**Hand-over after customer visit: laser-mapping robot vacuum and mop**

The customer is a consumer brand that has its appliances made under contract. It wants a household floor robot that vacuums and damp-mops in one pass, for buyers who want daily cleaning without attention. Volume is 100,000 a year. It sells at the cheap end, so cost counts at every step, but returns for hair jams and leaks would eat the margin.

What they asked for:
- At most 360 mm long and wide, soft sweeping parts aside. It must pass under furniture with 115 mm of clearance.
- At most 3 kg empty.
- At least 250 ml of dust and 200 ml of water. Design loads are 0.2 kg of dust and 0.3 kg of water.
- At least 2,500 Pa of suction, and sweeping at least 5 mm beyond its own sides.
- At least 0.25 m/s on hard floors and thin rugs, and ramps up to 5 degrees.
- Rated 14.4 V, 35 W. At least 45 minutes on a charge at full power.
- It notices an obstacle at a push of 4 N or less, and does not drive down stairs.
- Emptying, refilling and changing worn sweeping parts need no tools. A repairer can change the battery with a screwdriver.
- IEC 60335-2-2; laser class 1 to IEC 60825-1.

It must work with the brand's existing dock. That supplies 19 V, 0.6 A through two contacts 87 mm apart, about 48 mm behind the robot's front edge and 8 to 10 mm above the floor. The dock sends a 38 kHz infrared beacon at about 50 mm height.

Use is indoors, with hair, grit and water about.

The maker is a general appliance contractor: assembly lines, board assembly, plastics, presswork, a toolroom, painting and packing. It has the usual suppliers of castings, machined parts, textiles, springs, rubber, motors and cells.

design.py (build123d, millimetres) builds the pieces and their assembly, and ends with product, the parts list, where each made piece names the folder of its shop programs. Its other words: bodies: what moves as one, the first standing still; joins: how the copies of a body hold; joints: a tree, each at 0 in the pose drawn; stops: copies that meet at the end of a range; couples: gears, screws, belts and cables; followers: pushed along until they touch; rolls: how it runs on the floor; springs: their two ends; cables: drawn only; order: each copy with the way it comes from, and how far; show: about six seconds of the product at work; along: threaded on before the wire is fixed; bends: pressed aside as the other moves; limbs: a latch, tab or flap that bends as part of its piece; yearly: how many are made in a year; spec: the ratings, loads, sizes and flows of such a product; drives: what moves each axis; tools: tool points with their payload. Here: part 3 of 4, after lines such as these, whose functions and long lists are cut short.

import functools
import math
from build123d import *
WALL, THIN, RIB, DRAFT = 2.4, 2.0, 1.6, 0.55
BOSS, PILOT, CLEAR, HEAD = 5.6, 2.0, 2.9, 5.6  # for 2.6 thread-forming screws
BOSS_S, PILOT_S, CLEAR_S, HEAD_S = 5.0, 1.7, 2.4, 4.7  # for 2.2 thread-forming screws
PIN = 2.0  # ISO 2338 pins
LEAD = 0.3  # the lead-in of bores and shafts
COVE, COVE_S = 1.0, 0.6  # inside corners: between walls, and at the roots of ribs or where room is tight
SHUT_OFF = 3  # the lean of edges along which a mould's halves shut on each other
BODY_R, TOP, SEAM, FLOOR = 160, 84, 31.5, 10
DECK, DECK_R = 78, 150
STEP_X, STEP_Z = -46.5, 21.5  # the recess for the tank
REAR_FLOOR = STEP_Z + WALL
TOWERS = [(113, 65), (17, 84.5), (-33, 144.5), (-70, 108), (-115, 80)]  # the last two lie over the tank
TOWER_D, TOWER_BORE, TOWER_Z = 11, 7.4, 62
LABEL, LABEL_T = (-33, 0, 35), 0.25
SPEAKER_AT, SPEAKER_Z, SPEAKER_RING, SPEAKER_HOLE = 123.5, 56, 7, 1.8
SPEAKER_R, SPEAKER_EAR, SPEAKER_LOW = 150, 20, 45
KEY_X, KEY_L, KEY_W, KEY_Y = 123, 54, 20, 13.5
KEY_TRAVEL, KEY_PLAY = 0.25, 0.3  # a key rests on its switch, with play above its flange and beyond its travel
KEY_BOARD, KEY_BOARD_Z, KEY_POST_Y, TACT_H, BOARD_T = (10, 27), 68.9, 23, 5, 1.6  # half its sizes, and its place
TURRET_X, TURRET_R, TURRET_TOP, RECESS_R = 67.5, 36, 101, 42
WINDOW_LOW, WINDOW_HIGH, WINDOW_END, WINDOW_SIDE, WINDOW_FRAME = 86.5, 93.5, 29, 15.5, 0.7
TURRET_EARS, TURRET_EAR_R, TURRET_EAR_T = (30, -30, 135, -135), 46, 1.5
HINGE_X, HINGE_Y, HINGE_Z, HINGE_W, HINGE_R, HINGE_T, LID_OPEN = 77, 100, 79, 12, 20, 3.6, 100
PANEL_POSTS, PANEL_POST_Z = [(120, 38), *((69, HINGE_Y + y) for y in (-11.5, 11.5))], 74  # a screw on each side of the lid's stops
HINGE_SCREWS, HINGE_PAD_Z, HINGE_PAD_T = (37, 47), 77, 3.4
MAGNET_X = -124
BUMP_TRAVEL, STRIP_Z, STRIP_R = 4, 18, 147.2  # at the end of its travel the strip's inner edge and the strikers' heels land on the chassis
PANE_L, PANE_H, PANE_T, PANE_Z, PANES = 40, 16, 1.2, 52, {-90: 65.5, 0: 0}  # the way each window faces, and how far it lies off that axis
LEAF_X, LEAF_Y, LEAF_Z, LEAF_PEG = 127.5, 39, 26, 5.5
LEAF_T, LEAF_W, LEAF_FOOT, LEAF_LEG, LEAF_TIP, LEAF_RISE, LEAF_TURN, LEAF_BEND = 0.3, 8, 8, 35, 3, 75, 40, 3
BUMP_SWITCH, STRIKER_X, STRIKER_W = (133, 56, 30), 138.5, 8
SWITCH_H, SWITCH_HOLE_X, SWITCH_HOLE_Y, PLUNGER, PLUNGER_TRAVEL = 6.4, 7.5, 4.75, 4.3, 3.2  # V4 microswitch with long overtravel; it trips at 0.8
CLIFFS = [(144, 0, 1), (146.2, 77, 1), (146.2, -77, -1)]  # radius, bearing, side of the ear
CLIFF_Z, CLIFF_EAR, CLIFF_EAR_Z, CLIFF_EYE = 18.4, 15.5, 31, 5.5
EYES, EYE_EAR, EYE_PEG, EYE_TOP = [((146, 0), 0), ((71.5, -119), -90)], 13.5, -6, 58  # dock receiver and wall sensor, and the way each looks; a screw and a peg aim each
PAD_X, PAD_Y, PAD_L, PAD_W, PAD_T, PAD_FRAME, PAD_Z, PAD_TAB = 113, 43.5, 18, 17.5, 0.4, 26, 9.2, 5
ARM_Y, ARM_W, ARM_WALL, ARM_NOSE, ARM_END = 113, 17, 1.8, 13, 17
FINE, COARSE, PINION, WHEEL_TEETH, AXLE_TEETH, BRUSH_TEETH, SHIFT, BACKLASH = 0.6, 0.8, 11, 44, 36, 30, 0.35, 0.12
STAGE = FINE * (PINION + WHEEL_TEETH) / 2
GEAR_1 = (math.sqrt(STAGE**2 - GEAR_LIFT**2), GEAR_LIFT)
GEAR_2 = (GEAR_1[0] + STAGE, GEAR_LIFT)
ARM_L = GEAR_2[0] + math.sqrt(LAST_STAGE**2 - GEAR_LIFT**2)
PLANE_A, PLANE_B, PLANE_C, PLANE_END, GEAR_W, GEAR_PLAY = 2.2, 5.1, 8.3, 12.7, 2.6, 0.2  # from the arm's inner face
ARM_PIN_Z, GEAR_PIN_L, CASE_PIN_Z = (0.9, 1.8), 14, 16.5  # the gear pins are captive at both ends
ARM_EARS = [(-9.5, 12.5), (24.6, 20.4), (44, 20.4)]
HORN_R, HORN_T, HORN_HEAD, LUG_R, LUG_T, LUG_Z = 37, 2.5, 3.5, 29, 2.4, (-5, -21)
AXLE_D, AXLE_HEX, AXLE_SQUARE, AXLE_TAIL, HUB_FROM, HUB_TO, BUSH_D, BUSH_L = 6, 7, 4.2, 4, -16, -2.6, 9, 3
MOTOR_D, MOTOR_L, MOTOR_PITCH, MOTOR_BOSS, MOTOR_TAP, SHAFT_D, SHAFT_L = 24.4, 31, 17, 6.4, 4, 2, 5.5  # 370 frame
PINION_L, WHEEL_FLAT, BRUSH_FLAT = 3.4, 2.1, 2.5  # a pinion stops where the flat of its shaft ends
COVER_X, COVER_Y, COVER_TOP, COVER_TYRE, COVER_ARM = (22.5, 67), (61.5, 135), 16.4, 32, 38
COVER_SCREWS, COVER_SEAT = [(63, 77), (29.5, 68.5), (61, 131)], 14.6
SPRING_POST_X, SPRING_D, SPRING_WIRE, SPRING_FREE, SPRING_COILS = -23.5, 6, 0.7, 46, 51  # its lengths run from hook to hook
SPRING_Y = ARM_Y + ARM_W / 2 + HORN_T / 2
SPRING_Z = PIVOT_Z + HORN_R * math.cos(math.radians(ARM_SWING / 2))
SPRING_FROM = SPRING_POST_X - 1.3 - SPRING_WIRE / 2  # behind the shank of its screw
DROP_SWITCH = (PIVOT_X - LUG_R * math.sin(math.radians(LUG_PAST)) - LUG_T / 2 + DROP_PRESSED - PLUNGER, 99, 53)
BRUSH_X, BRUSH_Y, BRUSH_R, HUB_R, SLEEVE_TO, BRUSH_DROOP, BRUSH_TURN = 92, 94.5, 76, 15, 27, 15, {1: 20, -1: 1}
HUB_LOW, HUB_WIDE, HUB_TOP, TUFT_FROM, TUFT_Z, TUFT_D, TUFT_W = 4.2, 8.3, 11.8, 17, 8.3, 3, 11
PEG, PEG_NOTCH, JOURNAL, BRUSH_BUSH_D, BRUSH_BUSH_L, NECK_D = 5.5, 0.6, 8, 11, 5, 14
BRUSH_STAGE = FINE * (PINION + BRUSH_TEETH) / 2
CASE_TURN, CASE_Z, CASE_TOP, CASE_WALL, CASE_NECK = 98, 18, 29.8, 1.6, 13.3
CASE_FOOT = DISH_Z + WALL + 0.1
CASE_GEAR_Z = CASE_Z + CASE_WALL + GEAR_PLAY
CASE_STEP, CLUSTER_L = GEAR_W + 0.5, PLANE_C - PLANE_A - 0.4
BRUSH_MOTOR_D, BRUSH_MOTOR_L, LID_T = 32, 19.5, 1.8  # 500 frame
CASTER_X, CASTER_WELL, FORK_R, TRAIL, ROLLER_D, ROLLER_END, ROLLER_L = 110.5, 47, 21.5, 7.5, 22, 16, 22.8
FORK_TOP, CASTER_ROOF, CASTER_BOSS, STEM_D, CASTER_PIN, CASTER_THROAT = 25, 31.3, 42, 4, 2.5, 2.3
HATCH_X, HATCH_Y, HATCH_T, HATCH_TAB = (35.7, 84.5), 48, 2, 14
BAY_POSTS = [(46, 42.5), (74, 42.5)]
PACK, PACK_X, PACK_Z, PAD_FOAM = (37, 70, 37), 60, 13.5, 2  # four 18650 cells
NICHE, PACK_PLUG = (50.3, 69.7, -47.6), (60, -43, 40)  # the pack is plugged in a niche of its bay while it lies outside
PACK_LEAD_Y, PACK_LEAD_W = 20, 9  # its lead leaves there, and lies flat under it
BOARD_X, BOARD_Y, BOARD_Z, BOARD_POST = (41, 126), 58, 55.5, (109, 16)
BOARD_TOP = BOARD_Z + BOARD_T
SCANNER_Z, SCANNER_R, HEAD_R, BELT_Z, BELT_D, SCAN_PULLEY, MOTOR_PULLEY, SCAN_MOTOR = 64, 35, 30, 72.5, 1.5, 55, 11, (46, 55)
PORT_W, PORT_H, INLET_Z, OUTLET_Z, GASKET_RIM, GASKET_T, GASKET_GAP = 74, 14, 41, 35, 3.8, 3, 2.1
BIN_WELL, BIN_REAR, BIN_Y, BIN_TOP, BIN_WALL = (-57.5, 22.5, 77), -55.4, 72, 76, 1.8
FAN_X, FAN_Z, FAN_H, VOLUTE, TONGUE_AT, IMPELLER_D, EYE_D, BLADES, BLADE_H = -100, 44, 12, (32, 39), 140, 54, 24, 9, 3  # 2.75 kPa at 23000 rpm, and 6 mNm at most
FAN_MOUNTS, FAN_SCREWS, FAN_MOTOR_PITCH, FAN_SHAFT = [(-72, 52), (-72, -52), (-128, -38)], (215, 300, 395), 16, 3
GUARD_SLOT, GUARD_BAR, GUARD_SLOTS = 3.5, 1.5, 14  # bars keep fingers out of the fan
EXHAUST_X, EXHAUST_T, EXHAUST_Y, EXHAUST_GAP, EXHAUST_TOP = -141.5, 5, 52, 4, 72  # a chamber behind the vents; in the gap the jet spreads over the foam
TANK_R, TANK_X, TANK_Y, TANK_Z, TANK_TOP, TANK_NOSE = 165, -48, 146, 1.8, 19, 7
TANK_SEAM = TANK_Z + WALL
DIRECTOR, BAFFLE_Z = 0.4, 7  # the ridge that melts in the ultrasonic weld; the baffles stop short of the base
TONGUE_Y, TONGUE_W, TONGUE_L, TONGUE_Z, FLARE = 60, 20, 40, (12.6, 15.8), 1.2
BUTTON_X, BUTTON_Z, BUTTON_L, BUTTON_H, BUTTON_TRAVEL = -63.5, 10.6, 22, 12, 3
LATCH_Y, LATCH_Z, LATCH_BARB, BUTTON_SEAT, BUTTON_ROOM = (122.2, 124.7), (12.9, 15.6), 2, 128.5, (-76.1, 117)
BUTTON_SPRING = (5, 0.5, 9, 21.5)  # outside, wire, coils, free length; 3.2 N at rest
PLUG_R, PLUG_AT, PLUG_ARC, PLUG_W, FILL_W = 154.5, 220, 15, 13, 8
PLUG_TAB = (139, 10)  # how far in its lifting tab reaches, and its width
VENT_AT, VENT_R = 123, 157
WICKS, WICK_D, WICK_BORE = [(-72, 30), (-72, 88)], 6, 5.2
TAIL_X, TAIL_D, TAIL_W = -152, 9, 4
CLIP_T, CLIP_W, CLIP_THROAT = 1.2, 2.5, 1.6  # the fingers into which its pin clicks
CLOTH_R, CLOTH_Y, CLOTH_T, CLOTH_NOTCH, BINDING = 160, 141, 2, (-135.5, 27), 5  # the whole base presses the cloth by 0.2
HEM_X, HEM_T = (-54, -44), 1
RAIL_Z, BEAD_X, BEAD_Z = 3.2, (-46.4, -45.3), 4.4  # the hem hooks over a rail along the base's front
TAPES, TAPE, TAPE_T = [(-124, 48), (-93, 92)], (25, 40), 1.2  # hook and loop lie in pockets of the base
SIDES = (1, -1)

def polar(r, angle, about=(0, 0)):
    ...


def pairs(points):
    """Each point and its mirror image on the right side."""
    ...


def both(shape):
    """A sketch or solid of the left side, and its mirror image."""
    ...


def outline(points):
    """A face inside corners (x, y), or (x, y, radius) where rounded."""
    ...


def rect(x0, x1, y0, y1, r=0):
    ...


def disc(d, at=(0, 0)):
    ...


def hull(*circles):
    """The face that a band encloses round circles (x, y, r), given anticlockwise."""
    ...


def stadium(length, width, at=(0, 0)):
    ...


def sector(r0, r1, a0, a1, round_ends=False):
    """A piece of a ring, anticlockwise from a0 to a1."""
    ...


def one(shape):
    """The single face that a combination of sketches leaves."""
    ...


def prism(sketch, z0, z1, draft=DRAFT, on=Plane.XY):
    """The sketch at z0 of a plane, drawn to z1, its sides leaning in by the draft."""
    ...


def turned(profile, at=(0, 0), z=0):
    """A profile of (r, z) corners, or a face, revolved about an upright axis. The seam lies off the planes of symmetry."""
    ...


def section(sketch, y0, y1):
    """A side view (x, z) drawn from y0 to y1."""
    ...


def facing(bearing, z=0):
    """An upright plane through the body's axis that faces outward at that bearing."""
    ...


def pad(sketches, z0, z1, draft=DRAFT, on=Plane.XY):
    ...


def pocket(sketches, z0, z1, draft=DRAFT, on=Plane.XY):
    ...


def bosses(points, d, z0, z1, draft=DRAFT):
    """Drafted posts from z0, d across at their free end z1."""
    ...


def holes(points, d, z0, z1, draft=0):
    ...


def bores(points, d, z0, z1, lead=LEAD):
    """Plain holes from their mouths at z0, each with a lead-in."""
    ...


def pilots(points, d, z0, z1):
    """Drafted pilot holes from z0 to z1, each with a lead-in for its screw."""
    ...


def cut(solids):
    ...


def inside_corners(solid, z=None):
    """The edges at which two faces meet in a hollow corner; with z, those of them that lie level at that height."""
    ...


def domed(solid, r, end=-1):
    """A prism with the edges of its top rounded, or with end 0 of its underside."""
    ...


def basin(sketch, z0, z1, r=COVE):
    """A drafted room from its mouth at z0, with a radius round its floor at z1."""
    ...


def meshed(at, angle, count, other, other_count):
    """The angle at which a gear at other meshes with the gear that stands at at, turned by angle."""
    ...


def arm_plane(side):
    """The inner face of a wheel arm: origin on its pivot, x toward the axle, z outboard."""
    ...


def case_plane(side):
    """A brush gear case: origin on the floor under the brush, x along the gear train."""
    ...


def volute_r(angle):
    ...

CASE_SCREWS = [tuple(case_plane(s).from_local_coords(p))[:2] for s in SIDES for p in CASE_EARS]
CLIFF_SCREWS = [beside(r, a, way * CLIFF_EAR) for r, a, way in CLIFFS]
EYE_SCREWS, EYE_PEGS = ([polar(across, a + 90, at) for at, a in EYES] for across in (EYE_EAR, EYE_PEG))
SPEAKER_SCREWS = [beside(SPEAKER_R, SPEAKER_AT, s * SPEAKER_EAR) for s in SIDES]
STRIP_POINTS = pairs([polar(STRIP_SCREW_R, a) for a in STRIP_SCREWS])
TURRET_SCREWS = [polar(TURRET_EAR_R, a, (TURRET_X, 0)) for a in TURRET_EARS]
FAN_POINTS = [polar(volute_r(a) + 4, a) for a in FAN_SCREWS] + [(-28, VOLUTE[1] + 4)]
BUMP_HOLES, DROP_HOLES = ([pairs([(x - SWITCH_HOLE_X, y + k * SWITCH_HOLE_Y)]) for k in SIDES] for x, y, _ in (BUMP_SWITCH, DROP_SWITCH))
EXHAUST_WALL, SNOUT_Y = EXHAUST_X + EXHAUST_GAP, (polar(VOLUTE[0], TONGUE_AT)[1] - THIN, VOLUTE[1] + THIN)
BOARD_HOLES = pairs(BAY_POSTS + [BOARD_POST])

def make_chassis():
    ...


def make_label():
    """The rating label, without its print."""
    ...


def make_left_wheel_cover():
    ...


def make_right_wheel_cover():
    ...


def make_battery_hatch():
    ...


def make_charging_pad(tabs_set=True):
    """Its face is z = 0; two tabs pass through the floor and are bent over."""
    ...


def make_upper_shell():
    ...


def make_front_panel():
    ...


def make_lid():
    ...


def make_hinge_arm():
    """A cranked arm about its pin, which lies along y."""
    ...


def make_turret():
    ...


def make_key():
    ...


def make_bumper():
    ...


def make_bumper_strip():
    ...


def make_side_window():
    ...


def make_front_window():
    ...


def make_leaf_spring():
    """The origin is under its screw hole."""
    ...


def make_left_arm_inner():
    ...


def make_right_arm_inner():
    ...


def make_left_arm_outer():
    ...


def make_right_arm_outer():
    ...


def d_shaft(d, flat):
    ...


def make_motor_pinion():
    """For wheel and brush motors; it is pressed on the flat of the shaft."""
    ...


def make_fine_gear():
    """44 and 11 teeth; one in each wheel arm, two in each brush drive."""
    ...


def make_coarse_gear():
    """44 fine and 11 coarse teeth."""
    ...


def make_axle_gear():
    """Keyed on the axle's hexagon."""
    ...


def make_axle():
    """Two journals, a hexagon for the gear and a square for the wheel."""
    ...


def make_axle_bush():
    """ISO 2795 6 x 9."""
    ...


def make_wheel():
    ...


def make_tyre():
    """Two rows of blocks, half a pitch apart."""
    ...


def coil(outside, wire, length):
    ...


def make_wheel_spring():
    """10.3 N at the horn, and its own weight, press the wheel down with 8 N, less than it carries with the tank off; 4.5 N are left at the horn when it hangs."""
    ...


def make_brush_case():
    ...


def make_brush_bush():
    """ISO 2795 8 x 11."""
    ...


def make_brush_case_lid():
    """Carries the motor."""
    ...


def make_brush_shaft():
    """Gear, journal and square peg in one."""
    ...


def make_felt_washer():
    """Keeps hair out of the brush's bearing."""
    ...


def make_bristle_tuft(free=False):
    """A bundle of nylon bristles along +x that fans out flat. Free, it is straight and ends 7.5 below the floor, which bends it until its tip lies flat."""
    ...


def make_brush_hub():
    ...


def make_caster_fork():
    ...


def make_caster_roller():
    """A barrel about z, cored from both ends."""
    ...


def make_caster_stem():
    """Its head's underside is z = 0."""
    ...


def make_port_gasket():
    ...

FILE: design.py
def duct_outline(inset=0):
    """From the bin's outlet to the fan's eye; the origin is on the fan's axis."""
    front, y = BIN_WELL[0] - FAN_X, PORT_W / 2 + GASKET_RIM
    return hull((0, 0, 20 - inset), (front - 4, -y, 4 - inset), (front - 4, y, 4 - inset))


def duct_slots():
    """The port, divided by bars."""
    pitch, front, h = GUARD_SLOT + GUARD_BAR, BIN_WELL[0] - FAN_X, PORT_H / 2 - 0.5
    return [prism(rect(y - GUARD_SLOT / 2, y + GUARD_SLOT / 2, -h, h), front - 4, front + 1, 0, facing(0, OUTLET_Z)) for y in ((k - (GUARD_SLOTS - 1) / 2) * pitch for k in range(GUARD_SLOTS))]


def make_fan_duct():
    low = REAR_FLOOR + 0.5
    with BuildPart() as p:
        pad(duct_outline(), FAN_Z, low)
        cut(basin(duct_outline(THIN), FAN_Z, low + THIN))
        cut(duct_slots())
    return p.part


def volute_outline(grow, mouth):
    """The spiral from the tongue, anticlockwise, and the outlet that runs back to x = mouth."""
    inner_y = polar(VOLUTE[0], TONGUE_AT)[1] - grow
    start = 180 - math.degrees(math.asin(inner_y / (VOLUTE[0] + grow)))
    at = lambda a: polar(volute_r(a) + grow, a)
    steps = [start + (450 - start) * k / 8 for k in range(9)]
    arcs = [Edge.make_three_point_arc(*map(at, steps[k:k + 3])) for k in range(0, 8, 2)]
    return Face(Wire(arcs + Wire.make_polygon([at(450), (mouth, VOLUTE[1] + grow), (mouth, at(start)[1]), at(start)], close=False).edges()))


FAN_MOUTH, FAN_ROOF = EXHAUST_WALL - FAN_X, FAN_Z + THIN + FAN_H


def make_volute():
    floor, mounts = FAN_Z + THIN, [(x - FAN_X, y) for x, y in FAN_MOUNTS]
    plate = one(duct_outline() + [hull((x, y, 6.5), (0.55 * x, 0.55 * y, 9)) for x, y in mounts])
    with BuildPart() as p:
        pad(plate, FAN_Z, floor + COVE, 0)
        cut(domed(prism(disc(4 * VOLUTE[1]) - volute_outline(THIN - 0.05, FAN_MOUTH), floor, FAN_ROOF, 0), COVE, 0))  # leaves a radius round the wall's foot
        pad(volute_outline(THIN, FAN_MOUTH), FAN_Z, FAN_ROOF)
        bosses(FAN_POINTS, BOSS_S, FAN_Z, FAN_ROOF, 0.6)
        cut(basin(volute_outline(0, FAN_MOUTH - 2), FAN_ROOF, floor))
        pad(one(duct_outline(THIN + 0.15) - duct_outline(THIN + 1.3)), FAN_Z, FAN_Z - 1.2, 0)  # locates the duct for welding
        holes([(0, 0)], EYE_D + 3.3, FAN_Z - 2, floor)
        holes(mounts, 7, FAN_Z, floor)
        pilots(FAN_POINTS, PILOT_S, FAN_ROOF, floor)
    return p.part


FAN_MOTOR_SCREWS = [polar(FAN_MOTOR_PITCH / 2, 120 * k) for k in range(3)]


def make_fan_cover():
    top = FAN_ROOF + THIN
    with BuildPart() as p:
        pad([volute_outline(THIN, FAN_MOUTH), *(disc(BOSS_S + 1.4, at) for at in FAN_POINTS)], FAN_ROOF, top, 0)
        pad([rect(18.5, 31, -0.7, 0.7).rotate(Axis.Z, 60 * k) for k in range(6)], top, top + 2.5, 0)
        pad(sector(volute_r(270) - 3.2, volute_r(270) - 1.8, 220, 330), FAN_ROOF, FAN_ROOF - 1, 0)
        pad(rect(FAN_MOUTH, FAN_MOUTH + RIB, *SNOUT_Y), top, EXHAUST_TOP - 0.4)  # shuts the exhaust chamber's notch above the snout
        holes([(0, 0)], 8.1, FAN_ROOF, top)
        holes(FAN_MOTOR_SCREWS, 2.3, FAN_ROOF, top)
        holes(FAN_POINTS, CLEAR_S, FAN_ROOF, top)
    return p.part


BLADE_Z = FAN_Z + THIN + 2


def make_impeller():
    back, centre, camber, thick = BLADE_Z + BLADE_H, (0, -12.5), 19, 1.3
    blade = sector(camber - thick / 2, camber + thick / 2, -20, 45, True).moved(Pos(*centre))  # curved backward, to 27 degrees
    with BuildPart() as p:
        pad(disc(IMPELLER_D), back, back + 1.4, 0)
        pad([blade.rotate(Axis.Z, k * 360 / BLADES) for k in range(BLADES)], back, BLADE_Z)
        add(turned([(0, BLADE_Z + 1), (2.8, BLADE_Z + 1), (3.6, back - 1), (5, back), (3.4, back + 1), (3.3, FAN_ROOF - 1), (0, FAN_ROOF - 1)]))
        pocket(d_shaft(FAN_SHAFT - 0.03, 2.57), BLADE_Z, FAN_ROOF, 0)
    return p.part


def make_impeller_shroud():
    """Its lip centres it in the blades for welding."""
    r = EYE_D / 2
    with BuildPart() as p:
        add(turned([(IMPELLER_D / 2, BLADE_Z), (r + 0.8, BLADE_Z), (r + 0.8, BLADE_Z + 0.8), (r, BLADE_Z + 0.8), (r - 0.05, FAN_Z + 0.5), (r + 1.25, FAN_Z + 0.5), (r + 1.3, BLADE_Z - 1.2), (IMPELLER_D / 2, BLADE_Z - 1.2)]))
    return p.part


# ================================================================ Water tank and cloth
def half_moon(r, x, y, corner):
    """A disc of radius r, cut off ahead of x and beyond y."""
    return one(disc(2 * r) & rect(-200, x, -y, y, corner))


def tank_outline(inset=0):
    return half_moon(TANK_R - inset, TANK_X - inset, TANK_Y - inset, max(THIN - inset, 0))


def tank_nose(inset):
    """What the round along the tank's upper front edge takes away."""
    x, z, r = TANK_X - 0.1 - inset, TANK_TOP - inset, TANK_NOSE - inset
    corner = Face(Wire([Edge.make_three_point_arc(*(polar(r, a, (x - r, z - r)) for a in (2, 45, 88))),
                        *Wire.make_polygon([polar(r, 88, (x - r, z - r)), (x - 2 * r, z + 0.25), (x + 2, z + 0.25), (x + 2, z - 2 * r), (x + 0.25, z - 2 * r), polar(r, 2, (x - r, z - r))], close=False).edges()]))
    return section(corner, -TANK_R, TANK_R)


def fill_outline(width):
    return sector(PLUG_R - width / 2, PLUG_R + width / 2, PLUG_AT - PLUG_ARC / 2, PLUG_AT + PLUG_ARC / 2, True)


def tank_notches():
    """The openings for the buttons and for their latches; the base shuts them from below."""
    r = BUTTON_H / 2 + 0.25
    foot, head = (BUTTON_L / 2 + 0.25 + drop * math.tan(math.radians(SHUT_OFF)) for drop in (BUTTON_Z, -r))
    arch = outline([(BUTTON_X - foot, 0), (BUTTON_X + foot, 0), (BUTTON_X + head, BUTTON_Z + r, r), (BUTTON_X - head, BUTTON_Z + r, r)])
    latch = rect(TANK_X - TANK_NOSE, TANK_X + 1, LATCH_Y[0] - BUTTON_TRAVEL - 0.3, LATCH_Y[1] + 0.5)
    return both(section(arch, TANK_Y - THIN - 0.6, TANK_Y + 2)) + both(prism(latch, LATCH_Z[1] + 0.3, TANK_SEAM - 1, -SHUT_OFF))


def water_outline(inset):
    """Plan of the water room at inset THIN, and of the walls round it; each button has a dry room."""
    room_x, room_y = (v - RIB - inset + THIN for v in BUTTON_ROOM)
    return one(tank_outline(inset) - both(rect(room_x, 0, room_y, 200)))


def tongue():
    """It tapers as its socket does, and has a lead-in all round."""
    (z0, z1), root, tip = TONGUE_Z, TANK_X - 1.8, TANK_X + TONGUE_L
    mirrored = lambda half, middle: outline([(x, middle + v) for x, v in half] + [(x, middle - v) for x, v in half[::-1]])
    w, h = TONGUE_W / 2, (z1 - z0) / 2
    plan = mirrored([(root, w), (tip - 5, w - 0.35), (tip, w - 2.5)], TONGUE_Y)
    return prism(plan, z0, z1, 0) & section(mirrored([(root, h), (STEP_X, h), (tip - 3, h - 0.35), (tip, 0.55)], z0 + h), 0, 100)


def along_plug(r0, r1, width, corner):
    return rect(r0, r1, -width / 2, width / 2, corner).rotate(Axis.Z, PLUG_AT)


def make_tank():
    roof, (room_x, room_y), (tab_r, tab_w) = TANK_TOP - THIN, BUTTON_ROOM, PLUG_TAB
    vent_points = pairs([polar(VENT_R, VENT_AT)])
    with BuildPart() as p:
        pad(tank_outline(), TANK_SEAM, TANK_TOP)
        chamfer(p.faces().sort_by(Axis.Z)[-1].edges(), 0.6)
        cut(tank_nose(0))
        # inside
        cut(basin(water_outline(THIN), TANK_SEAM, roof) - tank_nose(THIN))
        cut(both(basin(one(tank_outline(THIN) & rect(room_x, 0, room_y, 200)), TANK_SEAM, roof, COVE_S) - tank_nose(THIN)))
        pad(both(rect(BUTTON_X - 6, BUTTON_X + 6, BUTTON_SEAT - RIB, BUTTON_SEAT + 0.07)), roof + 0.5, TANK_SEAM + 1)
        pad([rect(x, x + RIB + 0.2, y - 14, y + 14) for x, y in pairs([(-90, 22), (-90, 85), (-125, 45)])], roof + 0.5, BAFFLE_Z)
        pad(fill_outline(FILL_W + 3.2), roof + 0.5, roof - 2.5, 0)
        fillet(inside_corners(p.part, roof), COVE_S)
        pad(along_plug(tab_r - 7, PLUG_R - 4, tab_w + 8, 3), roof + 0.5, roof - 1.2, 0)
        add(both(tongue()))
        pad(both(rect(-135, -105, 30, 32)), TANK_TOP - 0.5, STEP_Z - 0.1, 0)  # skids under the chassis
        cut(tank_notches())
        ridge = lambda flank: prism(water_outline(1.2), TANK_SEAM - DIRECTOR, TANK_SEAM, flank)
        add(ridge(-40) - ridge(40))  # energy director, as it is before it melts
        pocket(fill_outline(FILL_W), roof - 3, TANK_TOP + 1, 0)
        pocket(along_plug(tab_r - 5, PLUG_R - 8, tab_w + 4, 2), TANK_TOP, TANK_TOP - 1.2, 0)  # a nail's way under the plug's tab
        holes(vent_points, 7, TANK_TOP - 0.4, TANK_TOP + 1)
        holes(vent_points[:1], 1.2, roof - 1, TANK_TOP)
    return p.part


def tape_outline(grow=0):
    return rect(*(s * (size / 2 + grow) for size in TAPE for s in SIDES), 3 + grow)


def make_tank_base():
    wicks, tapes, roof, axis = pairs(WICKS), pairs(TAPES), TAIL_D + 0.6, TAIL_D / 2
    with BuildPart() as p:
        pad(tank_outline(), TANK_SEAM, TANK_Z, 0)
        fillet(p.faces().sort_by(Axis.Z)[0].edges(), 1.2)
        pad(one(water_outline(THIN + 0.15) - water_outline(THIN + 1.35)), TANK_SEAM, TANK_SEAM + 1.5, 0)  # locates the tank for welding, and traps the flash
        half = BUTTON_L / 2 - 0.25
        add(both(prism(rect(BUTTON_X - half, BUTTON_X + half, TANK_Y - THIN, TANK_Y), TANK_SEAM, BUTTON_Z - 2.5) - section(stadium(BUTTON_L + 0.5, BUTTON_H + 0.5, (BUTTON_X, BUTTON_Z)), 140, 150)))
        pocket(both(rect(BUTTON_X - 2, BUTTON_X + 2, BUTTON_BACK - BUTTON_TRAVEL - 0.5, TANK_Y - THIN - 0.2, 0.5)), TANK_SEAM, TANK_SEAM - 0.6, 0)  # the vestige of each button's gate runs free in it
        # under the cloth
        rail = [(TANK_X - 2, TANK_Z), (BEAD_X[1], TANK_Z), (BEAD_X[1], BEAD_Z, 0.4), (BEAD_X[0], BEAD_Z, 0.4), (BEAD_X[0], RAIL_Z), (TANK_X - 2, RAIL_Z)]
        add(section(outline(rail), -CLOTH_Y, CLOTH_Y))
        bosses(wicks, WICK_BORE + 3.2, TANK_SEAM, TANK_Z + 4, 0)
        holes(wicks, WICK_BORE, TANK_Z, TANK_Z + 4)
        pad([tape_outline(0.5 + THIN).moved(Pos(*at)) for at in tapes], TANK_SEAM, TANK_SEAM + 1.8, 0)
        pocket([tape_outline(0.5).moved(Pos(*at)) for at in tapes], TANK_Z, TANK_Z + 2 * TAPE_T, 0)
        # a dry hood for the tail roller; two split clips hang free from its roof
        clip_x, clip_y = CLIP_THROAT / 2 + CLIP_T + 0.1, TAIL_W / 2 + 0.4
        room = lambda g: one(rect(-axis - 0.6 - g, axis + 0.6 + g, -clip_y - g, clip_y + g) + rect(-clip_x - 1.1 - g, clip_x + 1.1 + g, -clip_y - CLIP_W - 1.1 - g, clip_y + CLIP_W + 1.1 + g)).moved(Pos(TAIL_X, 0))
        pad(room(RIB), TANK_SEAM, roof + RIB)
        pocket(room(0), TANK_Z - 0.1, roof)
        slit = [(0.6, roof), (0.7, axis), (CLIP_THROAT / 2, axis), (CLIP_THROAT / 2, axis - 0.9), (PIN / 2 + 0.3, TANK_Z + 0.5)]
        seat = one(disc(PIN, (0, axis)) + outline(slit + [(-x, z) for x, z in slit[::-1]])).moved(Pos(TAIL_X, 0))
        add(both(prism(rect(TAIL_X - clip_x, TAIL_X + clip_x, clip_y, clip_y + CLIP_W), roof + 0.5, TANK_Z + 0.6) - section(seat, 0, 10)))
    return p.part


def make_tail_roller():
    r, h = TAIL_D / 2, TAIL_W / 2
    with BuildPart() as p:
        add(turned([(PIN / 2 + 0.1, -h), (r - 0.1, -h, 0.8), (r, 0), (r - 0.1, h, 0.8), (PIN / 2 + 0.1, h)]))
    return p.part


BUTTON_BACK = TANK_Y - THIN - 0.15 - 1.8
BUTTON_FLOOR = TANK_Y - 0.8


def make_tank_button(side):
    """Pushed in, it draws its latch out from behind the chassis' wall."""
    out = Plane((BUTTON_X, 0, BUTTON_Z), x_dir=(-1, 0, 0), z_dir=(0, 1, 0))
    front, rear, h = BUTTON_X - TANK_X + THIN + 0.35, BUTTON_X - BUTTON_ROOM[0] - 0.35, BUTTON_H / 2 + 0.1
    (y0, y1), catch, leg = LATCH_Y, STEP_X + WALL + 0.3, front + 2.3
    with BuildPart() as p:
        pad(stadium(BUTTON_L, BUTTON_H), BUTTON_BACK + 1, TANK_Y + 1, 1, out)
        chamfer(p.faces().sort_by(Axis.Y)[-1].edges(), 0.5)
        # behind the face
        low, high = LATCH_Z[0] - BUTTON_Z - 0.3 - (BUTTON_BACK - y0) * math.tan(math.radians(SHUT_OFF)), LATCH_Z[1] - BUTTON_Z + 0.45
        pad(outline([(front, -h), (rear, -h), (rear, h), (leg + 1.5, h), (leg, high), (leg, low), (front, low)]), BUTTON_BACK, BUTTON_BACK + 1.8, 0, out)
        pocket(stadium(BUTTON_L - 5.4, BUTTON_H - 3.6), BUTTON_BACK, BUTTON_FLOOR, 1, out)
        pad(outline([(leg, -h), (leg + 2.4, -h), (leg + 2.4, h), (leg + 1.5, h), (leg, high)]), BUTTON_BACK, y0, on=out)
        pad(rect(rear - 1.8, rear, -h, h), BUTTON_BACK, BUTTON_SEAT + 4, on=out)
        pad(disc(3.8), BUTTON_FLOOR, BUTTON_FLOOR - 8, 1, out)
        pocket(disc(1.7), BUTTON_FLOOR - 8, BUTTON_FLOOR, on=out)
        pad(outline([(BUTTON_X - leg - 1, y0), (catch + 6, y0), (catch + 6, y0 + 1), (catch + 0.6, y1 + LATCH_BARB), (catch, y1 + LATCH_BARB), (catch, y1), (BUTTON_X - leg - 1, y1)]), *LATCH_Z, 0)
        if side < 0:
            mirror(about=Plane.XZ, mode=Mode.REPLACE)
    return p.part


def make_left_tank_button():
    return make_tank_button(1)


def make_right_tank_button():
    return make_tank_button(-1)


def make_button_spring():
    return coil(*BUTTON_SPRING[:2], BUTTON_FLOOR - BUTTON_SEAT)


def make_fill_plug():
    with BuildPart() as p:
        pad(fill_outline(PLUG_W), TANK_TOP, TANK_TOP + 1.9, 0)
        fillet(p.faces().sort_by(Axis.Z)[-1].edges(), 1)
        # lifting tab, neck, and a barb that slopes both ways
        pad(along_plug(PLUG_TAB[0], PLUG_R - 3, PLUG_TAB[1], 3), TANK_TOP, TANK_TOP + 1.5, 0)
        neck = TANK_TOP - THIN - 2.4
        pad(fill_outline(FILL_W + 0.5), TANK_TOP, neck - 0.6, 0)
        pad(fill_outline(FILL_W + 1.4), neck - 0.6, neck, 45)
        pad(fill_outline(FILL_W + 1.4), neck - 0.6, neck - 2.2, 30)
        pocket(fill_outline(FILL_W - 3.2), neck - 2.2, TANK_TOP, 2)
    return p.part


def make_wick():
    """Meters the water to the cloth."""
    with BuildPart() as p:
        pad(disc(WICK_D), 0, 5, 0)
    return p.part


@functools.cache
def cloth_outline(inset=0):
    """A half moon with a notch for the tail roller."""
    x, y = CLOTH_NOTCH
    notch = hull((x - 14, 0, 14 + inset), (x - 54, y + 7, 14 + inset), (x - 54, -y - 7, 14 + inset))
    face = one(half_moon(CLOTH_R - inset, HEM_X[0], CLOTH_Y - inset, 0) - notch)
    tips = [v for v in face.vertices() if v.X < x - 15 and abs(v.Y) < 2 * y]
    return face.fillet_2d(15 - inset, tips)


def make_cloth():
    with BuildPart() as p:
        pad(cloth_outline(BINDING), 0, CLOTH_T, 0)
    return p.part


def make_cloth_binding():
    with BuildPart() as p:
        pad(one(cloth_outline() - cloth_outline(BINDING)), 0, CLOTH_T, 0)
    return p.part


def hem_profile():
    """A skid that rides over joints in the floor, a hook round the rail, and a flange to sew through."""
    (rear, front), t, top = HEM_X, HEM_T, BEAD_Z + 0.3
    lip = BEAD_X[0] - 0.2
    return outline([(rear - 6, TANK_Z), (rear - 6, TANK_Z - 0.6), (rear, TANK_Z - 0.6), (rear, 0.4), (front, 0.4, 2.2), (front, top + t, 1), (lip - t, top + t, 0.6), (lip - t, RAIL_Z + 0.4),
                    (lip, RAIL_Z + 0.4), (lip, top), (front - t, top), (front - t, TANK_Z)])


def make_cloth_hem():
    """An extruded strip, sewn along the cloth's leading edge."""
    with BuildPart() as p:
        add(section(hem_profile(), -CLOTH_Y, CLOTH_Y))
    return p.part


# ================================================================ Boards
def make_main_board():
    with BuildPart() as p:
        pad(rect(*BOARD_X, -BOARD_Y, BOARD_Y, 2), 0, BOARD_T, 0)
        holes(BOARD_HOLES, 3, 0, BOARD_T)
    return p.part


def make_key_board():
    with BuildPart() as p:
        pad(rect(*(s * half for half in KEY_BOARD for s in SIDES), 2), 0, BOARD_T, 0)
        holes(pairs([(0, KEY_POST_Y)]), CLEAR_S, 0, BOARD_T)
    return p.part


# ================================================================ Bought parts
def pan_screw(d, length, head, height, point):
    """The origin is under the head."""
    tip = [(0.1 * d, -length), (d / 2, -length + 0.8 * d)] if point else [(0.38 * d, -length), (d / 2, -length + 0.12 * d)]
    with BuildPart() as p:
        add(turned([(0, -length), *tip, (d / 2, 0), (head / 2, 0), (head / 2, 0.55 * height), (0.33 * head, height), (0, height)]))
        pocket([rect(-0.26 * head, 0.26 * head, -0.3, 0.3).rotate(Axis.Z, a) for a in (0, 90)], height, 0.45 * height, 0)
    return p.part


def tapping_screw(d, length):
    return pan_screw(d, length, {2.2: 4.2, 2.6: 4.9}[d], 0.83 * d, True)


def dowel(d, length):
    with BuildPart() as p:
        pad(disc(d), 0, length, 0)
        chamfer(p.edges().filter_by(GeomType.CIRCLE), d / 10)
    return p.part


def ring(outside, bore, height):
    return coil(outside, (outside - bore) / 2, height)


def e_clip(groove, outside):
    """DIN 6799, open toward +x."""
    jaw = 0.42 * groove
    with BuildPart() as p:
        add(ring(outside, groove, 0.6))
        pocket(outline([(0, -jaw), (4, -jaw - 0.15), (4, jaw + 0.15), (0, jaw)]), 0, 0.6, 0)
    return p.part


def motor_can(d, length, encoder):
    """A brushed motor behind its face at z = 0, with two M2.5 holes."""
    with BuildPart() as p:
        add(turned([(0, -length), (d / 2, -length, 0.8), (d / 2, 0, 0.8), (MOTOR_BOSS / 2, 0), (MOTOR_BOSS / 2, 1.6), (0, 1.6)]))
        holes([(0, s * MOTOR_PITCH / 2) for s in SIDES], 2.5, -MOTOR_TAP, 0)
        if encoder:
            pad(disc(d - 1), -length, -length - 2.4, 0)
            pad(rect(-4, 4, 7, 10.5), -length - 2.4, -length - 7, 0)
        else:
            pad([rect(s * 10 - 0.3, s * 10 + 0.3, -1.2, 1.2) for s in SIDES], -length, -length - 2.5, 0)
        holes([(0, 0)], SHAFT_D + 0.1, -length - 3, 2)
    return p.part


def motor_rotor(length, flat, encoder):
    """Its shaft with a flat and a chamfered end, and the encoder's magnet disc."""
    r = SHAFT_D / 2
    with BuildPart() as p:
        add(turned([(0, -length - 5 * encoder), (r, -length - 5 * encoder), (r, SHAFT_L - LEAD), (r - LEAD, SHAFT_L), (0, SHAFT_L)]))
        pocket(rect(1.6 - r, 2, -2, 2), flat, SHAFT_L, 0)
        if encoder:
            pad(disc(12), -length - 3, -length - 6, 0)
    return p.part


def fan_stator():
    """Flange, driver board and wound stator of an outer-rotor motor; its face is z = 0."""
    with BuildPart() as p:
        add(turned([(1.55, -1.8), (4, -1.8), (4, 0), (12, 0), (12, 3), (17.5, 3), (17.5, 4), (4, 4), (4, 6), (11, 6), (11, 12), (1.55, 12)]))
        holes(FAN_MOTOR_SCREWS, 2, 0, MOTOR_TAP)
    return p.part


def fan_rotor():
    """Its shaft has a flat for the impeller, and a groove for a DIN 6799 2.3 clip."""
    hub = BLADE_Z + 1 - FAN_ROOF - THIN
    with BuildPart() as p:
        add(turned([(0, -THIN - 1), (FAN_SHAFT / 2, -THIN - 1), (FAN_SHAFT / 2, 12.6), (11.4, 12.6), (11.4, 5.2), (14, 5.2), (14, 14, 1), (0, 14)]))
        pad(d_shaft(FAN_SHAFT, 2.6), -THIN - 1, hub - 1.8, 0)
        pocket(one(disc(5) - disc(2.3)), hub - 0.05, hub - 0.7, 0)
    return p.part


def grommet():
    with BuildPart() as p:
        add(turned([(2.35, -2), (5, -2), (5, 0), (3.5, 0), (3.5, 2), (5, 2), (5, 4), (2.35, 4)]))
    return p.part


SCAN_PULLEY_AT = polar(*SCAN_MOTOR)


def scanner_base():
    """Tray, bearing hub, motor and four feet; the origin is on the floor under the head."""
    feet = [(x - TURRET_X, y) for x, y in pairs(BAY_POSTS)]
    with BuildPart() as p:
        pad([disc(2 * SCANNER_R), hull((0, 0, 20), (*SCAN_PULLEY_AT, 13.5))], SCANNER_Z, SCANNER_Z + 6.5, 0)
        pad([hull((x, y, 4), (0.6 * x, 0.6 * y, 5)) for x, y in feet], SCANNER_Z, SCANNER_Z + 3, 0)
        bosses(feet, 8, BOARD_TOP, SCANNER_Z, 0)
        bosses([(0, 0)], 30, SCANNER_Z, BELT_Z + 6, 0)
        bosses([SCAN_PULLEY_AT], MOTOR_D, SCANNER_Z, SCANNER_Z - 5, 0)
        holes(feet, HEAD, BOARD_TOP + 2.4, DECK)
        holes(feet, CLEAR, BOARD_TOP, DECK)
        holes([SCAN_PULLEY_AT], SHAFT_D + 0.1, SCANNER_Z - 3, DECK)
    return p.part


def pulley_profile(pitch):
    """A V groove in which the round belt lies."""
    r, deep = pitch / 2, BELT_D / 2 * math.sqrt(2)
    return [(r + 0.5, BELT_Z - 1.7), (r + 0.5, BELT_Z - deep - 0.5), (r - deep, BELT_Z), (r + 0.5, BELT_Z + deep + 0.5), (r + 0.5, BELT_Z + 1.7)]


def scanner_head():
    top, eye_z = TURRET_TOP - 3.6, (WINDOW_LOW + WINDOW_HIGH) / 2
    with BuildPart() as p:
        add(turned([(15.05, BELT_Z - 1.7), *pulley_profile(SCAN_PULLEY), (HEAD_R, BELT_Z + 3), (HEAD_R, top, 1), (0, top), (0, BELT_Z + 6.1), (15.05, BELT_Z + 6.1)]))
        pocket([disc(6, (-9, 0)), stadium(12, 6.5, (8, 0))], HEAD_R + 1, HEAD_R - 7, 0, facing(-85, eye_z))  # laser and camera
    return p.part


def scanner_pulley():
    with BuildPart() as p:
        add(turned([(0, SCANNER_Z - 3), (SHAFT_D / 2, SCANNER_Z - 3), (SHAFT_D / 2, BELT_Z - 1.7), *pulley_profile(MOTOR_PULLEY), (0, BELT_Z + 1.7)]))
    return p.part


def scanner_belt():
    path = hull((0, 0, SCAN_PULLEY / 2), (*SCAN_PULLEY_AT, MOTOR_PULLEY / 2)).outer_wire()
    with BuildPart() as p:
        sweep(disc(BELT_D).moved(Plane(path @ 0, z_dir=path % 0).location), path)
    return p.part


def battery_pack():
    """Two by two 18650 cells along y and their protection board, in shrink sleeve."""
    x, y, z = PACK
    with BuildPart() as p:
        add(section(rect(-x / 2, x / 2, 0, z, z / 4), -y / 2, y / 2))
    return p.part


def battery_connector():
    """A panel plug that is pushed down through a 2 mm wall on z = 0, until its sprung ears click."""
    x, y = 4.93, 3.43
    ear = [(x, -6), (6.2, -6), (6.8, -3), (7.5, -0.5), (7.5, -0.05), (6.8, -0.05), (6.8, THIN), (8.4, THIN), (8.4, THIN + 1.2), (6.8, THIN + 1.2), (6.8, 6), (5.9, 6), (5.9, -4.5), (x, -4.5)]
    with BuildPart() as p:
        pad(rect(-x, x, -y, y), -10, 7, 0)
        add([section(outline(ear), -1.9, 1.9).rotate(Axis.Z, a) for a in (0, 180)])
        add(prism(outline([(y, -9.8), (y + 1.4, -8), (y + 1.4, -7.5), (y, -7.5)]), -0.7, 0.7, 0, Plane.YZ))  # the ramp for the latch
        pocket(rect(-4.2, 4.2, -2.7, 2.7), -10, -3.5, 0)
    return p.part


def battery_plug():
    """The receptacle on the pack's lead; its latch faces the open bay."""
    latch = [(4.1, -14), (5, -14), (5, -17), (6.1, -17), (6, -5.5), (5, -5.5), (4.2, -7), (4.2, -7.45), (5, -7.45), (5, -12.5), (4.1, -12.5)]
    with BuildPart() as p:
        pad(rect(-4.83, 4.83, -4.1, 4.1), -18, -10, 0)
        pad(rect(-4.15, 4.15, -2.65, 2.65), -10, -4, 0)
        add(prism(outline(latch), -1.7, 1.7, 0, Plane.YZ))
    return p.part


def make_battery_pad():
    """With a channel for the pack's lead."""
    with BuildPart() as p:
        pad(one(rect(-12, 12, -28, 28, 2) - rect(-PACK_LEAD_W / 2, PACK_LEAD_W / 2, -32, PACK_LEAD_Y + 2, 2)), 0, PAD_FOAM, 0)
    return p.part


def microswitch():
    """It lies on z = 0, its plunger toward +x from its face at x = 0."""
    with BuildPart() as p:
        pad(rect(-10, 0, -10, 10, 0.8), 0, SWITCH_H, 0)
        holes([(-SWITCH_HOLE_X, s * SWITCH_HOLE_Y) for s in SIDES], CLEAR_S, 0, SWITCH_H)
        pad([rect(-13, -10, y - 0.25, y + 0.25) for y in (-8, 0, 8)], 2.2, 4.2, 0)
        pocket(disc(3.1, (0, SWITCH_H / 2)), 0, -2 - PLUNGER_TRAVEL, 0, Plane.YZ)
    return p.part


def switch_plunger():
    with BuildPart() as p:
        pad(disc(3, (0, SWITCH_H / 2)), -2, PLUNGER, 0, Plane.YZ)
        fillet(p.faces().sort_by(Axis.X)[-1].edges(), 1.2)
    return p.part


def tact_switch():
    with BuildPart() as p:
        pad(rect(-3, 3, -3, 3), 0, 3.5, 0)
        holes([(0, 0)], 3.1, 2 - KEY_TRAVEL, 3.5)
    return p.part


def cliff_sensor():
    """It looks down through two lenses; its ear is toward +y."""
    top = CLIFF_EAR_Z + THIN
    with BuildPart() as p:
        pad(rect(-3.5, 3.5, -11, 11, 1), CLIFF_Z, top, 0)
        pad([rect(-2.5, 2.5, s * CLIFF_EYE - 4.5, s * CLIFF_EYE + 4.5) for s in SIDES], CLIFF_Z, COVER_TOP, 0)
        pad(hull((0, 8, 3), (0, CLIFF_EAR, 3)), CLIFF_EAR_Z, top, 0)
        holes([(0, CLIFF_EAR)], CLEAR, CLIFF_EAR_Z, top)
    return p.part


def infrared_eyes():
    """Two lenses that look along +x; its ear is toward +y, and a hole in its top takes a peg."""
    with BuildPart() as p:
        pad(rect(-3.5, 3.5, -9, 9, 1), EYE_TOP - 12, EYE_TOP, 0)
        pad([disc(5, (s * 4.5, PANE_Z)) for s in SIDES], 3, 5, 15, Plane.YZ)
        pad(hull((0, 6, 3), (0, EYE_EAR, 3)), EYE_TOP - THIN, EYE_TOP, 0)
        holes([(0, EYE_EAR)], CLEAR, EYE_TOP - THIN, EYE_TOP)
        bores([(0, EYE_PEG)], PIN + 0.25, EYE_TOP, EYE_TOP - 2.5)
    return p.part


def speaker():
    """In its box; it faces +x."""
    with BuildPart() as p:
        pad(rect(-4, 4, -16, 16, 1.5), SPEAKER_LOW, 2 * SPEAKER_Z - SPEAKER_LOW, 0)
        pad(hull((0, -SPEAKER_EAR, 3), (0, SPEAKER_EAR, 3)), SPEAKER_LOW, SPEAKER_LOW + THIN, 0)
        pocket(stadium(26, 17, (0, SPEAKER_Z)), 4, 2.5, 30, Plane.YZ)
        holes([(0, s * SPEAKER_EAR) for s in SIDES], CLEAR, SPEAKER_LOW, SPEAKER_LOW + THIN)
    return p.part


PLUG_OUT = 2.4
SERIES = {"ZH": (1.5, 3.7, 6, 2.25), "PH": (2, 4.8, 7.6, 1.95), "XH": (2.5, 6.1, 11.5, 2.45)}  # JST: pitch, height, depth, and from the last pin to the end
PLUGS = {"Switch socket": ("ZH", 2), "Speaker socket": ("ZH", 3), "Scanner socket": ("ZH", 4), "Two-way socket": ("PH", 2), "Three-way socket": ("PH", 3), "Four-way socket": ("PH", 4),
         "Five-way socket": ("PH", 5), "Six-way socket": ("PH", 6), "Harness socket": ("PH", 12), "Battery socket": ("XH", 6)}


def socket(series, ways):
    """A side-entry JST header with its keyed plug; the mouth is at x = 0 and faces +x."""
    pitch, height, depth, end = SERIES[series]
    half = (ways - 1) * pitch / 2 + end
    with BuildPart() as p:
        pad(rect(-depth, 0, -half, half), 0, height, 0)
        pad(rect(0, PLUG_OUT, -half + 0.5, half - 0.5), 0.3, height - 0.3, 0)
        pocket(rect(-3, 0, -1, 1), height - 0.5, height, 0)
    return p.part


def tape():
    with BuildPart() as p:
        pad(tape_outline(), 0, TAPE_T, 0)
    return p.part


# ================================================================ Placing
def down(at, z):
    """A screw that is driven from above."""
    return Location((*at, z))


def up(at, z):
    """A screw that is driven from below."""
    return Location((*at, z), (180, 0, 0))


def along_y(x, y, z):
    """The piece's z along +y."""
    return Location((x, y, z), (-90, 0, 0))


def on_rim(r, bearing, turn=0):
    return Location((*polar(r, bearing), 0), bearing + turn)


def in_arm(side, at=(0, 0), z=0, turn=0):
    return arm_plane(side).location * Location((at[0], side * at[1], z), side * turn)


def in_case(side, x=0, z=0, turn=0, y=0):
    return case_plane(side).location * Location((x, y, z), turn)


FLIP, HOME, AXLE = Rot(180, 0, 0), Location(), (ARM_L, 0)
TURN_1 = meshed((0, 0), 0, PINION, GEAR_1, WHEEL_TEETH)
TURN_2 = meshed(GEAR_1, TURN_1, PINION, GEAR_2, WHEEL_TEETH)
TURN_AXLE = meshed(GEAR_2, TURN_2, PINION, AXLE, AXLE_TEETH) % (360 / AXLE_TEETH)
CASE_2, CASE_1 = (BRUSH_STAGE, 0), (BRUSH_STAGE + STAGE, 0)
CASE_TURN_0 = {s: BRUSH_TURN[s] + s * CASE_TURN for s in SIDES}
CASE_TURN_2 = {s: meshed((0, 0), CASE_TURN_0[s], BRUSH_TEETH, CASE_2, PINION) for s in SIDES}
CASE_TURN_1 = {s: meshed(CASE_2, CASE_TURN_2[s], WHEEL_TEETH, CASE_1, PINION) for s in SIDES}
CASE_TURN_MOTOR = {s: meshed(CASE_1, CASE_TURN_1[s], WHEEL_TEETH, CASE_2, PINION) for s in SIDES}
MOTOR_FACE = CASE_TOP + LID_T
KEY_BOARD_TOP = KEY_BOARD_Z + BOARD_T
FAN = Pos(FAN_X, 0)

# The main board's sockets: housing, mouth, and the bearing that the mouth faces. Only sockets that are wired alike share a housing.
SOCKETS = {"battery": ("Battery socket", (BOARD_X[0], 4), 180), "scanner": ("Scanner socket", (BOARD_X[0], 24), 180),
           "fan": ("Five-way socket", (49, -BOARD_Y), -90), "speaker": ("Speaker socket", (57, BOARD_Y), 90), "bin switch": ("Switch socket", (47, BOARD_Y), 90),
           **{f"{side} {name}": (housing, (x, s * BOARD_Y), s * 90) for side, s in (("left", 1), ("right", -1))
              for name, housing, x in (("wheel", "Six-way socket", 71.5), ("drop switch", "Switch socket", 83.2), ("brush", "Two-way socket", 91), ("cliff sensor", "Four-way socket", 101))},
           **{name: (housing, (BOARD_X[1], y), 0) for name, housing, y in (("left bumper switch", "Switch socket", 50), ("nose cliff sensor", "Four-way socket", 27), ("top", "Harness socket", 0),
                                                                           ("charge", "Three-way socket", -28), ("right bumper switch", "Switch socket", -50))}}
KEY_SOCKET = Location((KEY_X + KEY_BOARD[0], 0, KEY_BOARD_TOP))


def sockets_of(housing):
    return [Location((*at, BOARD_TOP), bearing) for kind, at, bearing in SOCKETS.values() if kind == housing]


if __name__ == "__main__":
    screw, long_screw = (tapping_screw(2.6, n) for n in (8, 12))
    small_screw, arm_screw, switch_screw = (tapping_screw(2.2, n) for n in (6.5, 8, 13))
    motor_screw, fan_screw = pan_screw(2.5, 5, 5, 2.1, False), pan_screw(2, 5, 4, 1.6, False)
    pinion, fine_gear, coarse_gear, axle_gear = make_motor_pinion(), make_fine_gear(), make_coarse_gear(), make_axle_gear()
    axle, bush, wheel, tyre, wheel_spring, clip, arm_pin = make_axle(), make_axle_bush(), make_wheel(), make_tyre(), make_wheel_spring(), e_clip(3.2, 7), dowel(PIN, GEAR_PIN_L)

    wheel_motor, wheel_rotor = motor_can(MOTOR_D, MOTOR_L, True), motor_rotor(MOTOR_L, WHEEL_FLAT, True)
    brush_motor, brush_rotor = motor_can(BRUSH_MOTOR_D, BRUSH_MOTOR_L, False), motor_rotor(BRUSH_MOTOR_L, BRUSH_FLAT, False)
    case, case_lid, brush_shaft, felt, hub, tuft = make_brush_case(), make_brush_case_lid(), make_brush_shaft(), make_felt_washer(), make_brush_hub(), make_bristle_tuft()
    short_pin, long_pin, hinge_pin, hinge_arm, magnet = dowel(PIN, 10), dowel(PIN, GEAR_PIN_L), dowel(PIN, 20), make_hinge_arm(), dowel(6, 3)
    key, tact, tact_button, switch, plunger = make_key(), tact_switch(), dowel(3, TACT_H - 2), microswitch(), switch_plunger()
    leaf, charging_pad, cliff, eyes = make_leaf_spring(), make_charging_pad(), cliff_sensor(), infrared_eyes()
    gasket, mount, washer, wick, button_spring, strip_of_tape = make_port_gasket(), grommet(), ring(7, 3.2, 0.5), make_wick(), make_button_spring(), tape()
    brush_bush, sockets = make_brush_bush(), {housing: socket(*kind) for housing, kind in PLUGS.items()}
    assembly = Compound(children=[
        HOME * make_chassis(),  # Chassis-1
        Pos(0, 0, FLOOR + 0.3 - LABEL_T) * make_label(),  # Label-1
        HOME * make_upper_shell(),  # Upper shell-1
        *[up(at, TOWER_Z - THIN) * screw for at in pairs(TOWERS)],  # Shell screw
        HOME * make_front_panel(),  # Front panel-1
        *[up(at, PANEL_POST_Z - THIN) * screw for at in pairs(PANEL_POSTS)],  # Panel screw
        Pos(TURRET_X, 0) * make_turret(),  # Turret-1
        *[down(at, DECK + TURRET_EAR_T) * small_screw for at in TURRET_SCREWS],  # Turret screw
        HOME * make_lid(),  # Lid-1
        *[Pos(HINGE_X, s * HINGE_Y, HINGE_Z) * hinge_arm for s in SIDES],  # Hinge arm
        *[along_y(HINGE_X, s * HINGE_Y - 10, HINGE_Z) * hinge_pin for s in SIDES],  # Hinge pin
        *[up(at, HINGE_PAD_Z - HINGE_PAD_T) * arm_screw for at in pairs([(x, HINGE_Y) for x in HINGE_SCREWS])],  # Hinge screw
        *[Pos(MAGNET_X, 0, z) * magnet for z in (DECK - 3, DECK + 0.2)],  # Lid magnet
        *[Location((KEY_X, 0, 0), a) * key for a in (0, 180)],  # Key
        Pos(KEY_X, 0, KEY_BOARD_Z) * make_key_board(),  # Key board-1
        *[Pos(KEY_X, s * KEY_Y, KEY_BOARD_TOP) * tact for s in SIDES],  # Key switch
        *[Pos(KEY_X, s * KEY_Y, KEY_BOARD_TOP + 2) * tact_button for s in SIDES],  # Key switch button
        *[up(at, KEY_BOARD_Z) * small_screw for at in pairs([(KEY_X, KEY_POST_Y)])],  # Key board screw
        HOME * make_bumper(),  # Bumper-1
        HOME * make_bumper_strip(),  # Bumper strip-1
        *[up(at, STRIP_Z + 1.1) * small_screw for at in STRIP_POINTS],  # Strip screw
        HOME * make_side_window(),  # Side window-1
        HOME * make_front_window(),  # Front window-1
        *[Pos(LEAF_X, s * LEAF_Y, LEAF_Z) * leaf for s in SIDES],  # Leaf spring
        *[down(at, LEAF_Z + LEAF_T) * screw for at in pairs([(LEAF_X, LEAF_Y)])],  # Leaf screw
        *[Pos(BUMP_SWITCH[0], s * BUMP_SWITCH[1], BUMP_SWITCH[2]) * switch for s in SIDES],  # Bumper switch
        *[Pos(BUMP_SWITCH[0], s * BUMP_SWITCH[1], BUMP_SWITCH[2]) * plunger for s in SIDES],  # Bumper switch plunger
        *[Pos(DROP_SWITCH[0], s * DROP_SWITCH[1], DROP_SWITCH[2]) * switch for s in SIDES],  # Drop switch
        *[Pos(DROP_SWITCH[0], s * DROP_SWITCH[1], DROP_SWITCH[2]) * plunger for s in SIDES],  # Drop switch plunger
        *[down(at, z + SWITCH_H) * switch_screw for points, z in ((BUMP_HOLES[0], BUMP_SWITCH[2]), (DROP_HOLES[0], DROP_SWITCH[2])) for at in points],  # Switch screw
        *[on_rim(r, a, 90 - 90 * way) * cliff for r, a, way in CLIFFS],  # Cliff sensor
        *[down(at, CLIFF_EAR_Z + THIN) * screw for at in CLIFF_SCREWS],  # Cliff screw
        Location(*EYES[0]) * eyes,  # Dock receiver-1
        Location(*EYES[1]) * eyes,  # Wall sensor-1
        *[up(at, EYE_TOP - THIN) * screw for at in EYE_SCREWS],  # Sensor screw
        on_rim(SPEAKER_R, SPEAKER_AT) * speaker(),  # Speaker-1
        *[down(at, SPEAKER_LOW + THIN) * screw for at in SPEAKER_SCREWS],  # Speaker screw
        *[Pos(PAD_X, s * PAD_Y, PAD_Z - PAD_T) * charging_pad for s in SIDES],  # Charging pad
        in_arm(1) * make_left_arm_inner(),  # Left arm inner-1
        in_arm(1) * make_left_arm_outer(),  # Left arm outer-1
        in_arm(-1) * make_right_arm_inner(),  # Right arm inner-1
        in_arm(-1) * make_right_arm_outer(),  # Right arm outer-1
        *[in_arm(s, at, ARM_W / 2 + HORN_T) * arm_screw for s in SIDES for at in ARM_EARS],  # Arm screw
        *[in_arm(s, at, z) * arm_pin for s in SIDES for at, z in zip((GEAR_1, GEAR_2), ARM_PIN_Z)],  # Arm pin
        *[in_arm(s, turn=90 - 90 * s) * wheel_motor for s in SIDES],  # Wheel motor
        *[in_arm(s) * wheel_rotor for s in SIDES],  # Wheel motor rotor
        *[in_arm(s, (0, k * MOTOR_PITCH / 2), ARM_WALL) * motor_screw for s in SIDES for k in SIDES],  # Wheel motor screw
        *[in_arm(s, z=WHEEL_FLAT) * pinion for s in SIDES],  # Motor pinion
        *[in_arm(s, GEAR_1, PLANE_A, TURN_1) * fine_gear for s in SIDES],  # Fine gear
        *[in_arm(s, GEAR_2, PLANE_B, TURN_2) * coarse_gear for s in SIDES],  # Coarse gear
        *[in_arm(s, AXLE, 0, TURN_AXLE) * axle_gear for s in SIDES],  # Axle gear
        *[in_arm(s, AXLE, 0, TURN_AXLE) * axle for s in SIDES],  # Axle
        *[in_arm(s, AXLE, z) * bush for s in SIDES for z in (ARM_WALL - BUSH_L, PLANE_END + GEAR_PLAY)],  # Axle bush
        *[in_arm(s, AXLE, 0, TURN_AXLE) * wheel for s in SIDES],  # Wheel
        *[in_arm(s, AXLE, 0, TURN_AXLE) * tyre for s in SIDES],  # Tyre
        *[in_arm(s, AXLE, HUB_FROM - 0.72, 180) * clip for s in SIDES],  # Wheel clip
        *[Location((SPRING_FROM, s * SPRING_Y, SPRING_Z), (0, 90, 90)) * wheel_spring for s in SIDES],  # Wheel spring
        *[down(at, SPRING_Z + SPRING_WIRE / 2) * screw for at in pairs([(SPRING_POST_X, SPRING_Y)])],  # Spring screw
        HOME * make_left_wheel_cover(),  # Left wheel cover-1
        HOME * make_right_wheel_cover(),  # Right wheel cover-1
        *[up(at, COVER_SEAT) * screw for at in pairs(COVER_SCREWS)],  # Cover screw
        *[in_case(s) * case for s in SIDES],  # Brush case
        *[in_case(s, z=CASE_Z + CASE_WALL - BRUSH_BUSH_L) * brush_bush for s in SIDES],  # Brush bush
        *[in_case(s) * case_lid for s in SIDES],  # Brush case lid
        *[down(at, MOTOR_FACE) * long_screw for at in CASE_SCREWS],  # Case screw
        *[in_case(s, CASE_2[0], CASE_FOOT) * short_pin for s in SIDES],  # Short gear pin
        *[in_case(s, CASE_1[0], CASE_PIN_Z) * long_pin for s in SIDES],  # Long gear pin
        *[in_case(s, CASE_2[0], MOTOR_FACE) * FLIP * brush_motor for s in SIDES],  # Brush motor
        *[in_case(s, CASE_2[0], MOTOR_FACE, CASE_TURN_MOTOR[s]) * FLIP * brush_rotor for s in SIDES],  # Brush motor rotor
        *[in_case(s, CASE_2[0], CASE_TOP, y=k * MOTOR_PITCH / 2) * FLIP * motor_screw for s in SIDES for k in SIDES],  # Brush motor screw
        *[in_case(s, CASE_2[0], MOTOR_FACE - BRUSH_FLAT, CASE_TURN_MOTOR[s]) * FLIP * pinion for s in SIDES],  # Motor pinion
        *[in_case(s, CASE_1[0], CASE_GEAR_Z + CASE_STEP + CLUSTER_L, CASE_TURN_1[s]) * FLIP * fine_gear for s in SIDES],  # Fine gear
        *[in_case(s, CASE_2[0], CASE_GEAR_Z + CLUSTER_L, CASE_TURN_2[s]) * FLIP * fine_gear for s in SIDES],  # Fine gear
        *[in_case(s, turn=CASE_TURN_0[s]) * brush_shaft for s in SIDES],  # Brush shaft
        *[in_case(s, z=HUB_TOP) * felt for s in SIDES],  # Felt washer
        *[in_case(s, turn=CASE_TURN_0[s]) * hub for s in SIDES],  # Brush hub
        *[in_case(s, turn=CASE_TURN_0[s] + 120 * k) * tuft for s in SIDES for k in range(3)],  # Bristle tuft
        Pos(CASTER_X, 0) * make_caster_fork(),  # Caster fork-1
        Pos(CASTER_X, 0, CASTER_BOSS + 0.2) * make_caster_stem(),  # Caster stem-1
        along_y(CASTER_X + TRAIL, 0, ROLLER_D / 2) * make_caster_roller(),  # Caster roller-1
        along_y(CASTER_X + TRAIL, -15, ROLLER_D / 2) * dowel(CASTER_PIN, 30),  # Caster pin-1
        Pos(PACK_X, 0, PACK_Z) * battery_pack(),  # Battery-1
        Pos(*PACK_PLUG) * battery_connector(),  # Battery connector-1
        Pos(*PACK_PLUG) * battery_plug(),  # Battery plug-1
        Pos(PACK_X, 0, FLOOR + HATCH_T) * make_battery_pad(),  # Battery pad-1
        HOME * make_battery_hatch(),  # Battery hatch-1
        *[up((x, -y), FLOOR + 0.8) * screw for x, y in BAY_POSTS],  # Hatch screw
        Pos(0, 0, BOARD_Z) * make_main_board(),  # Main board-1
        *[at * sockets["Switch socket"] for at in sockets_of("Switch socket")],  # Switch socket
        *[at * sockets["Speaker socket"] for at in sockets_of("Speaker socket")],  # Speaker socket
        *[at * sockets["Scanner socket"] for at in sockets_of("Scanner socket")],  # Scanner socket
        *[at * sockets["Two-way socket"] for at in sockets_of("Two-way socket")],  # Two-way socket
        *[at * sockets["Three-way socket"] for at in sockets_of("Three-way socket")],  # Three-way socket
        *[at * sockets["Four-way socket"] for at in sockets_of("Four-way socket") + [KEY_SOCKET]],  # Four-way socket
        *[at * sockets["Five-way socket"] for at in sockets_of("Five-way socket")],  # Five-way socket
        *[at * sockets["Six-way socket"] for at in sockets_of("Six-way socket")],  # Six-way socket
        *[at * sockets["Harness socket"] for at in sockets_of("Harness socket")],  # Harness socket
        *[at * sockets["Battery socket"] for at in sockets_of("Battery socket")],  # Battery socket
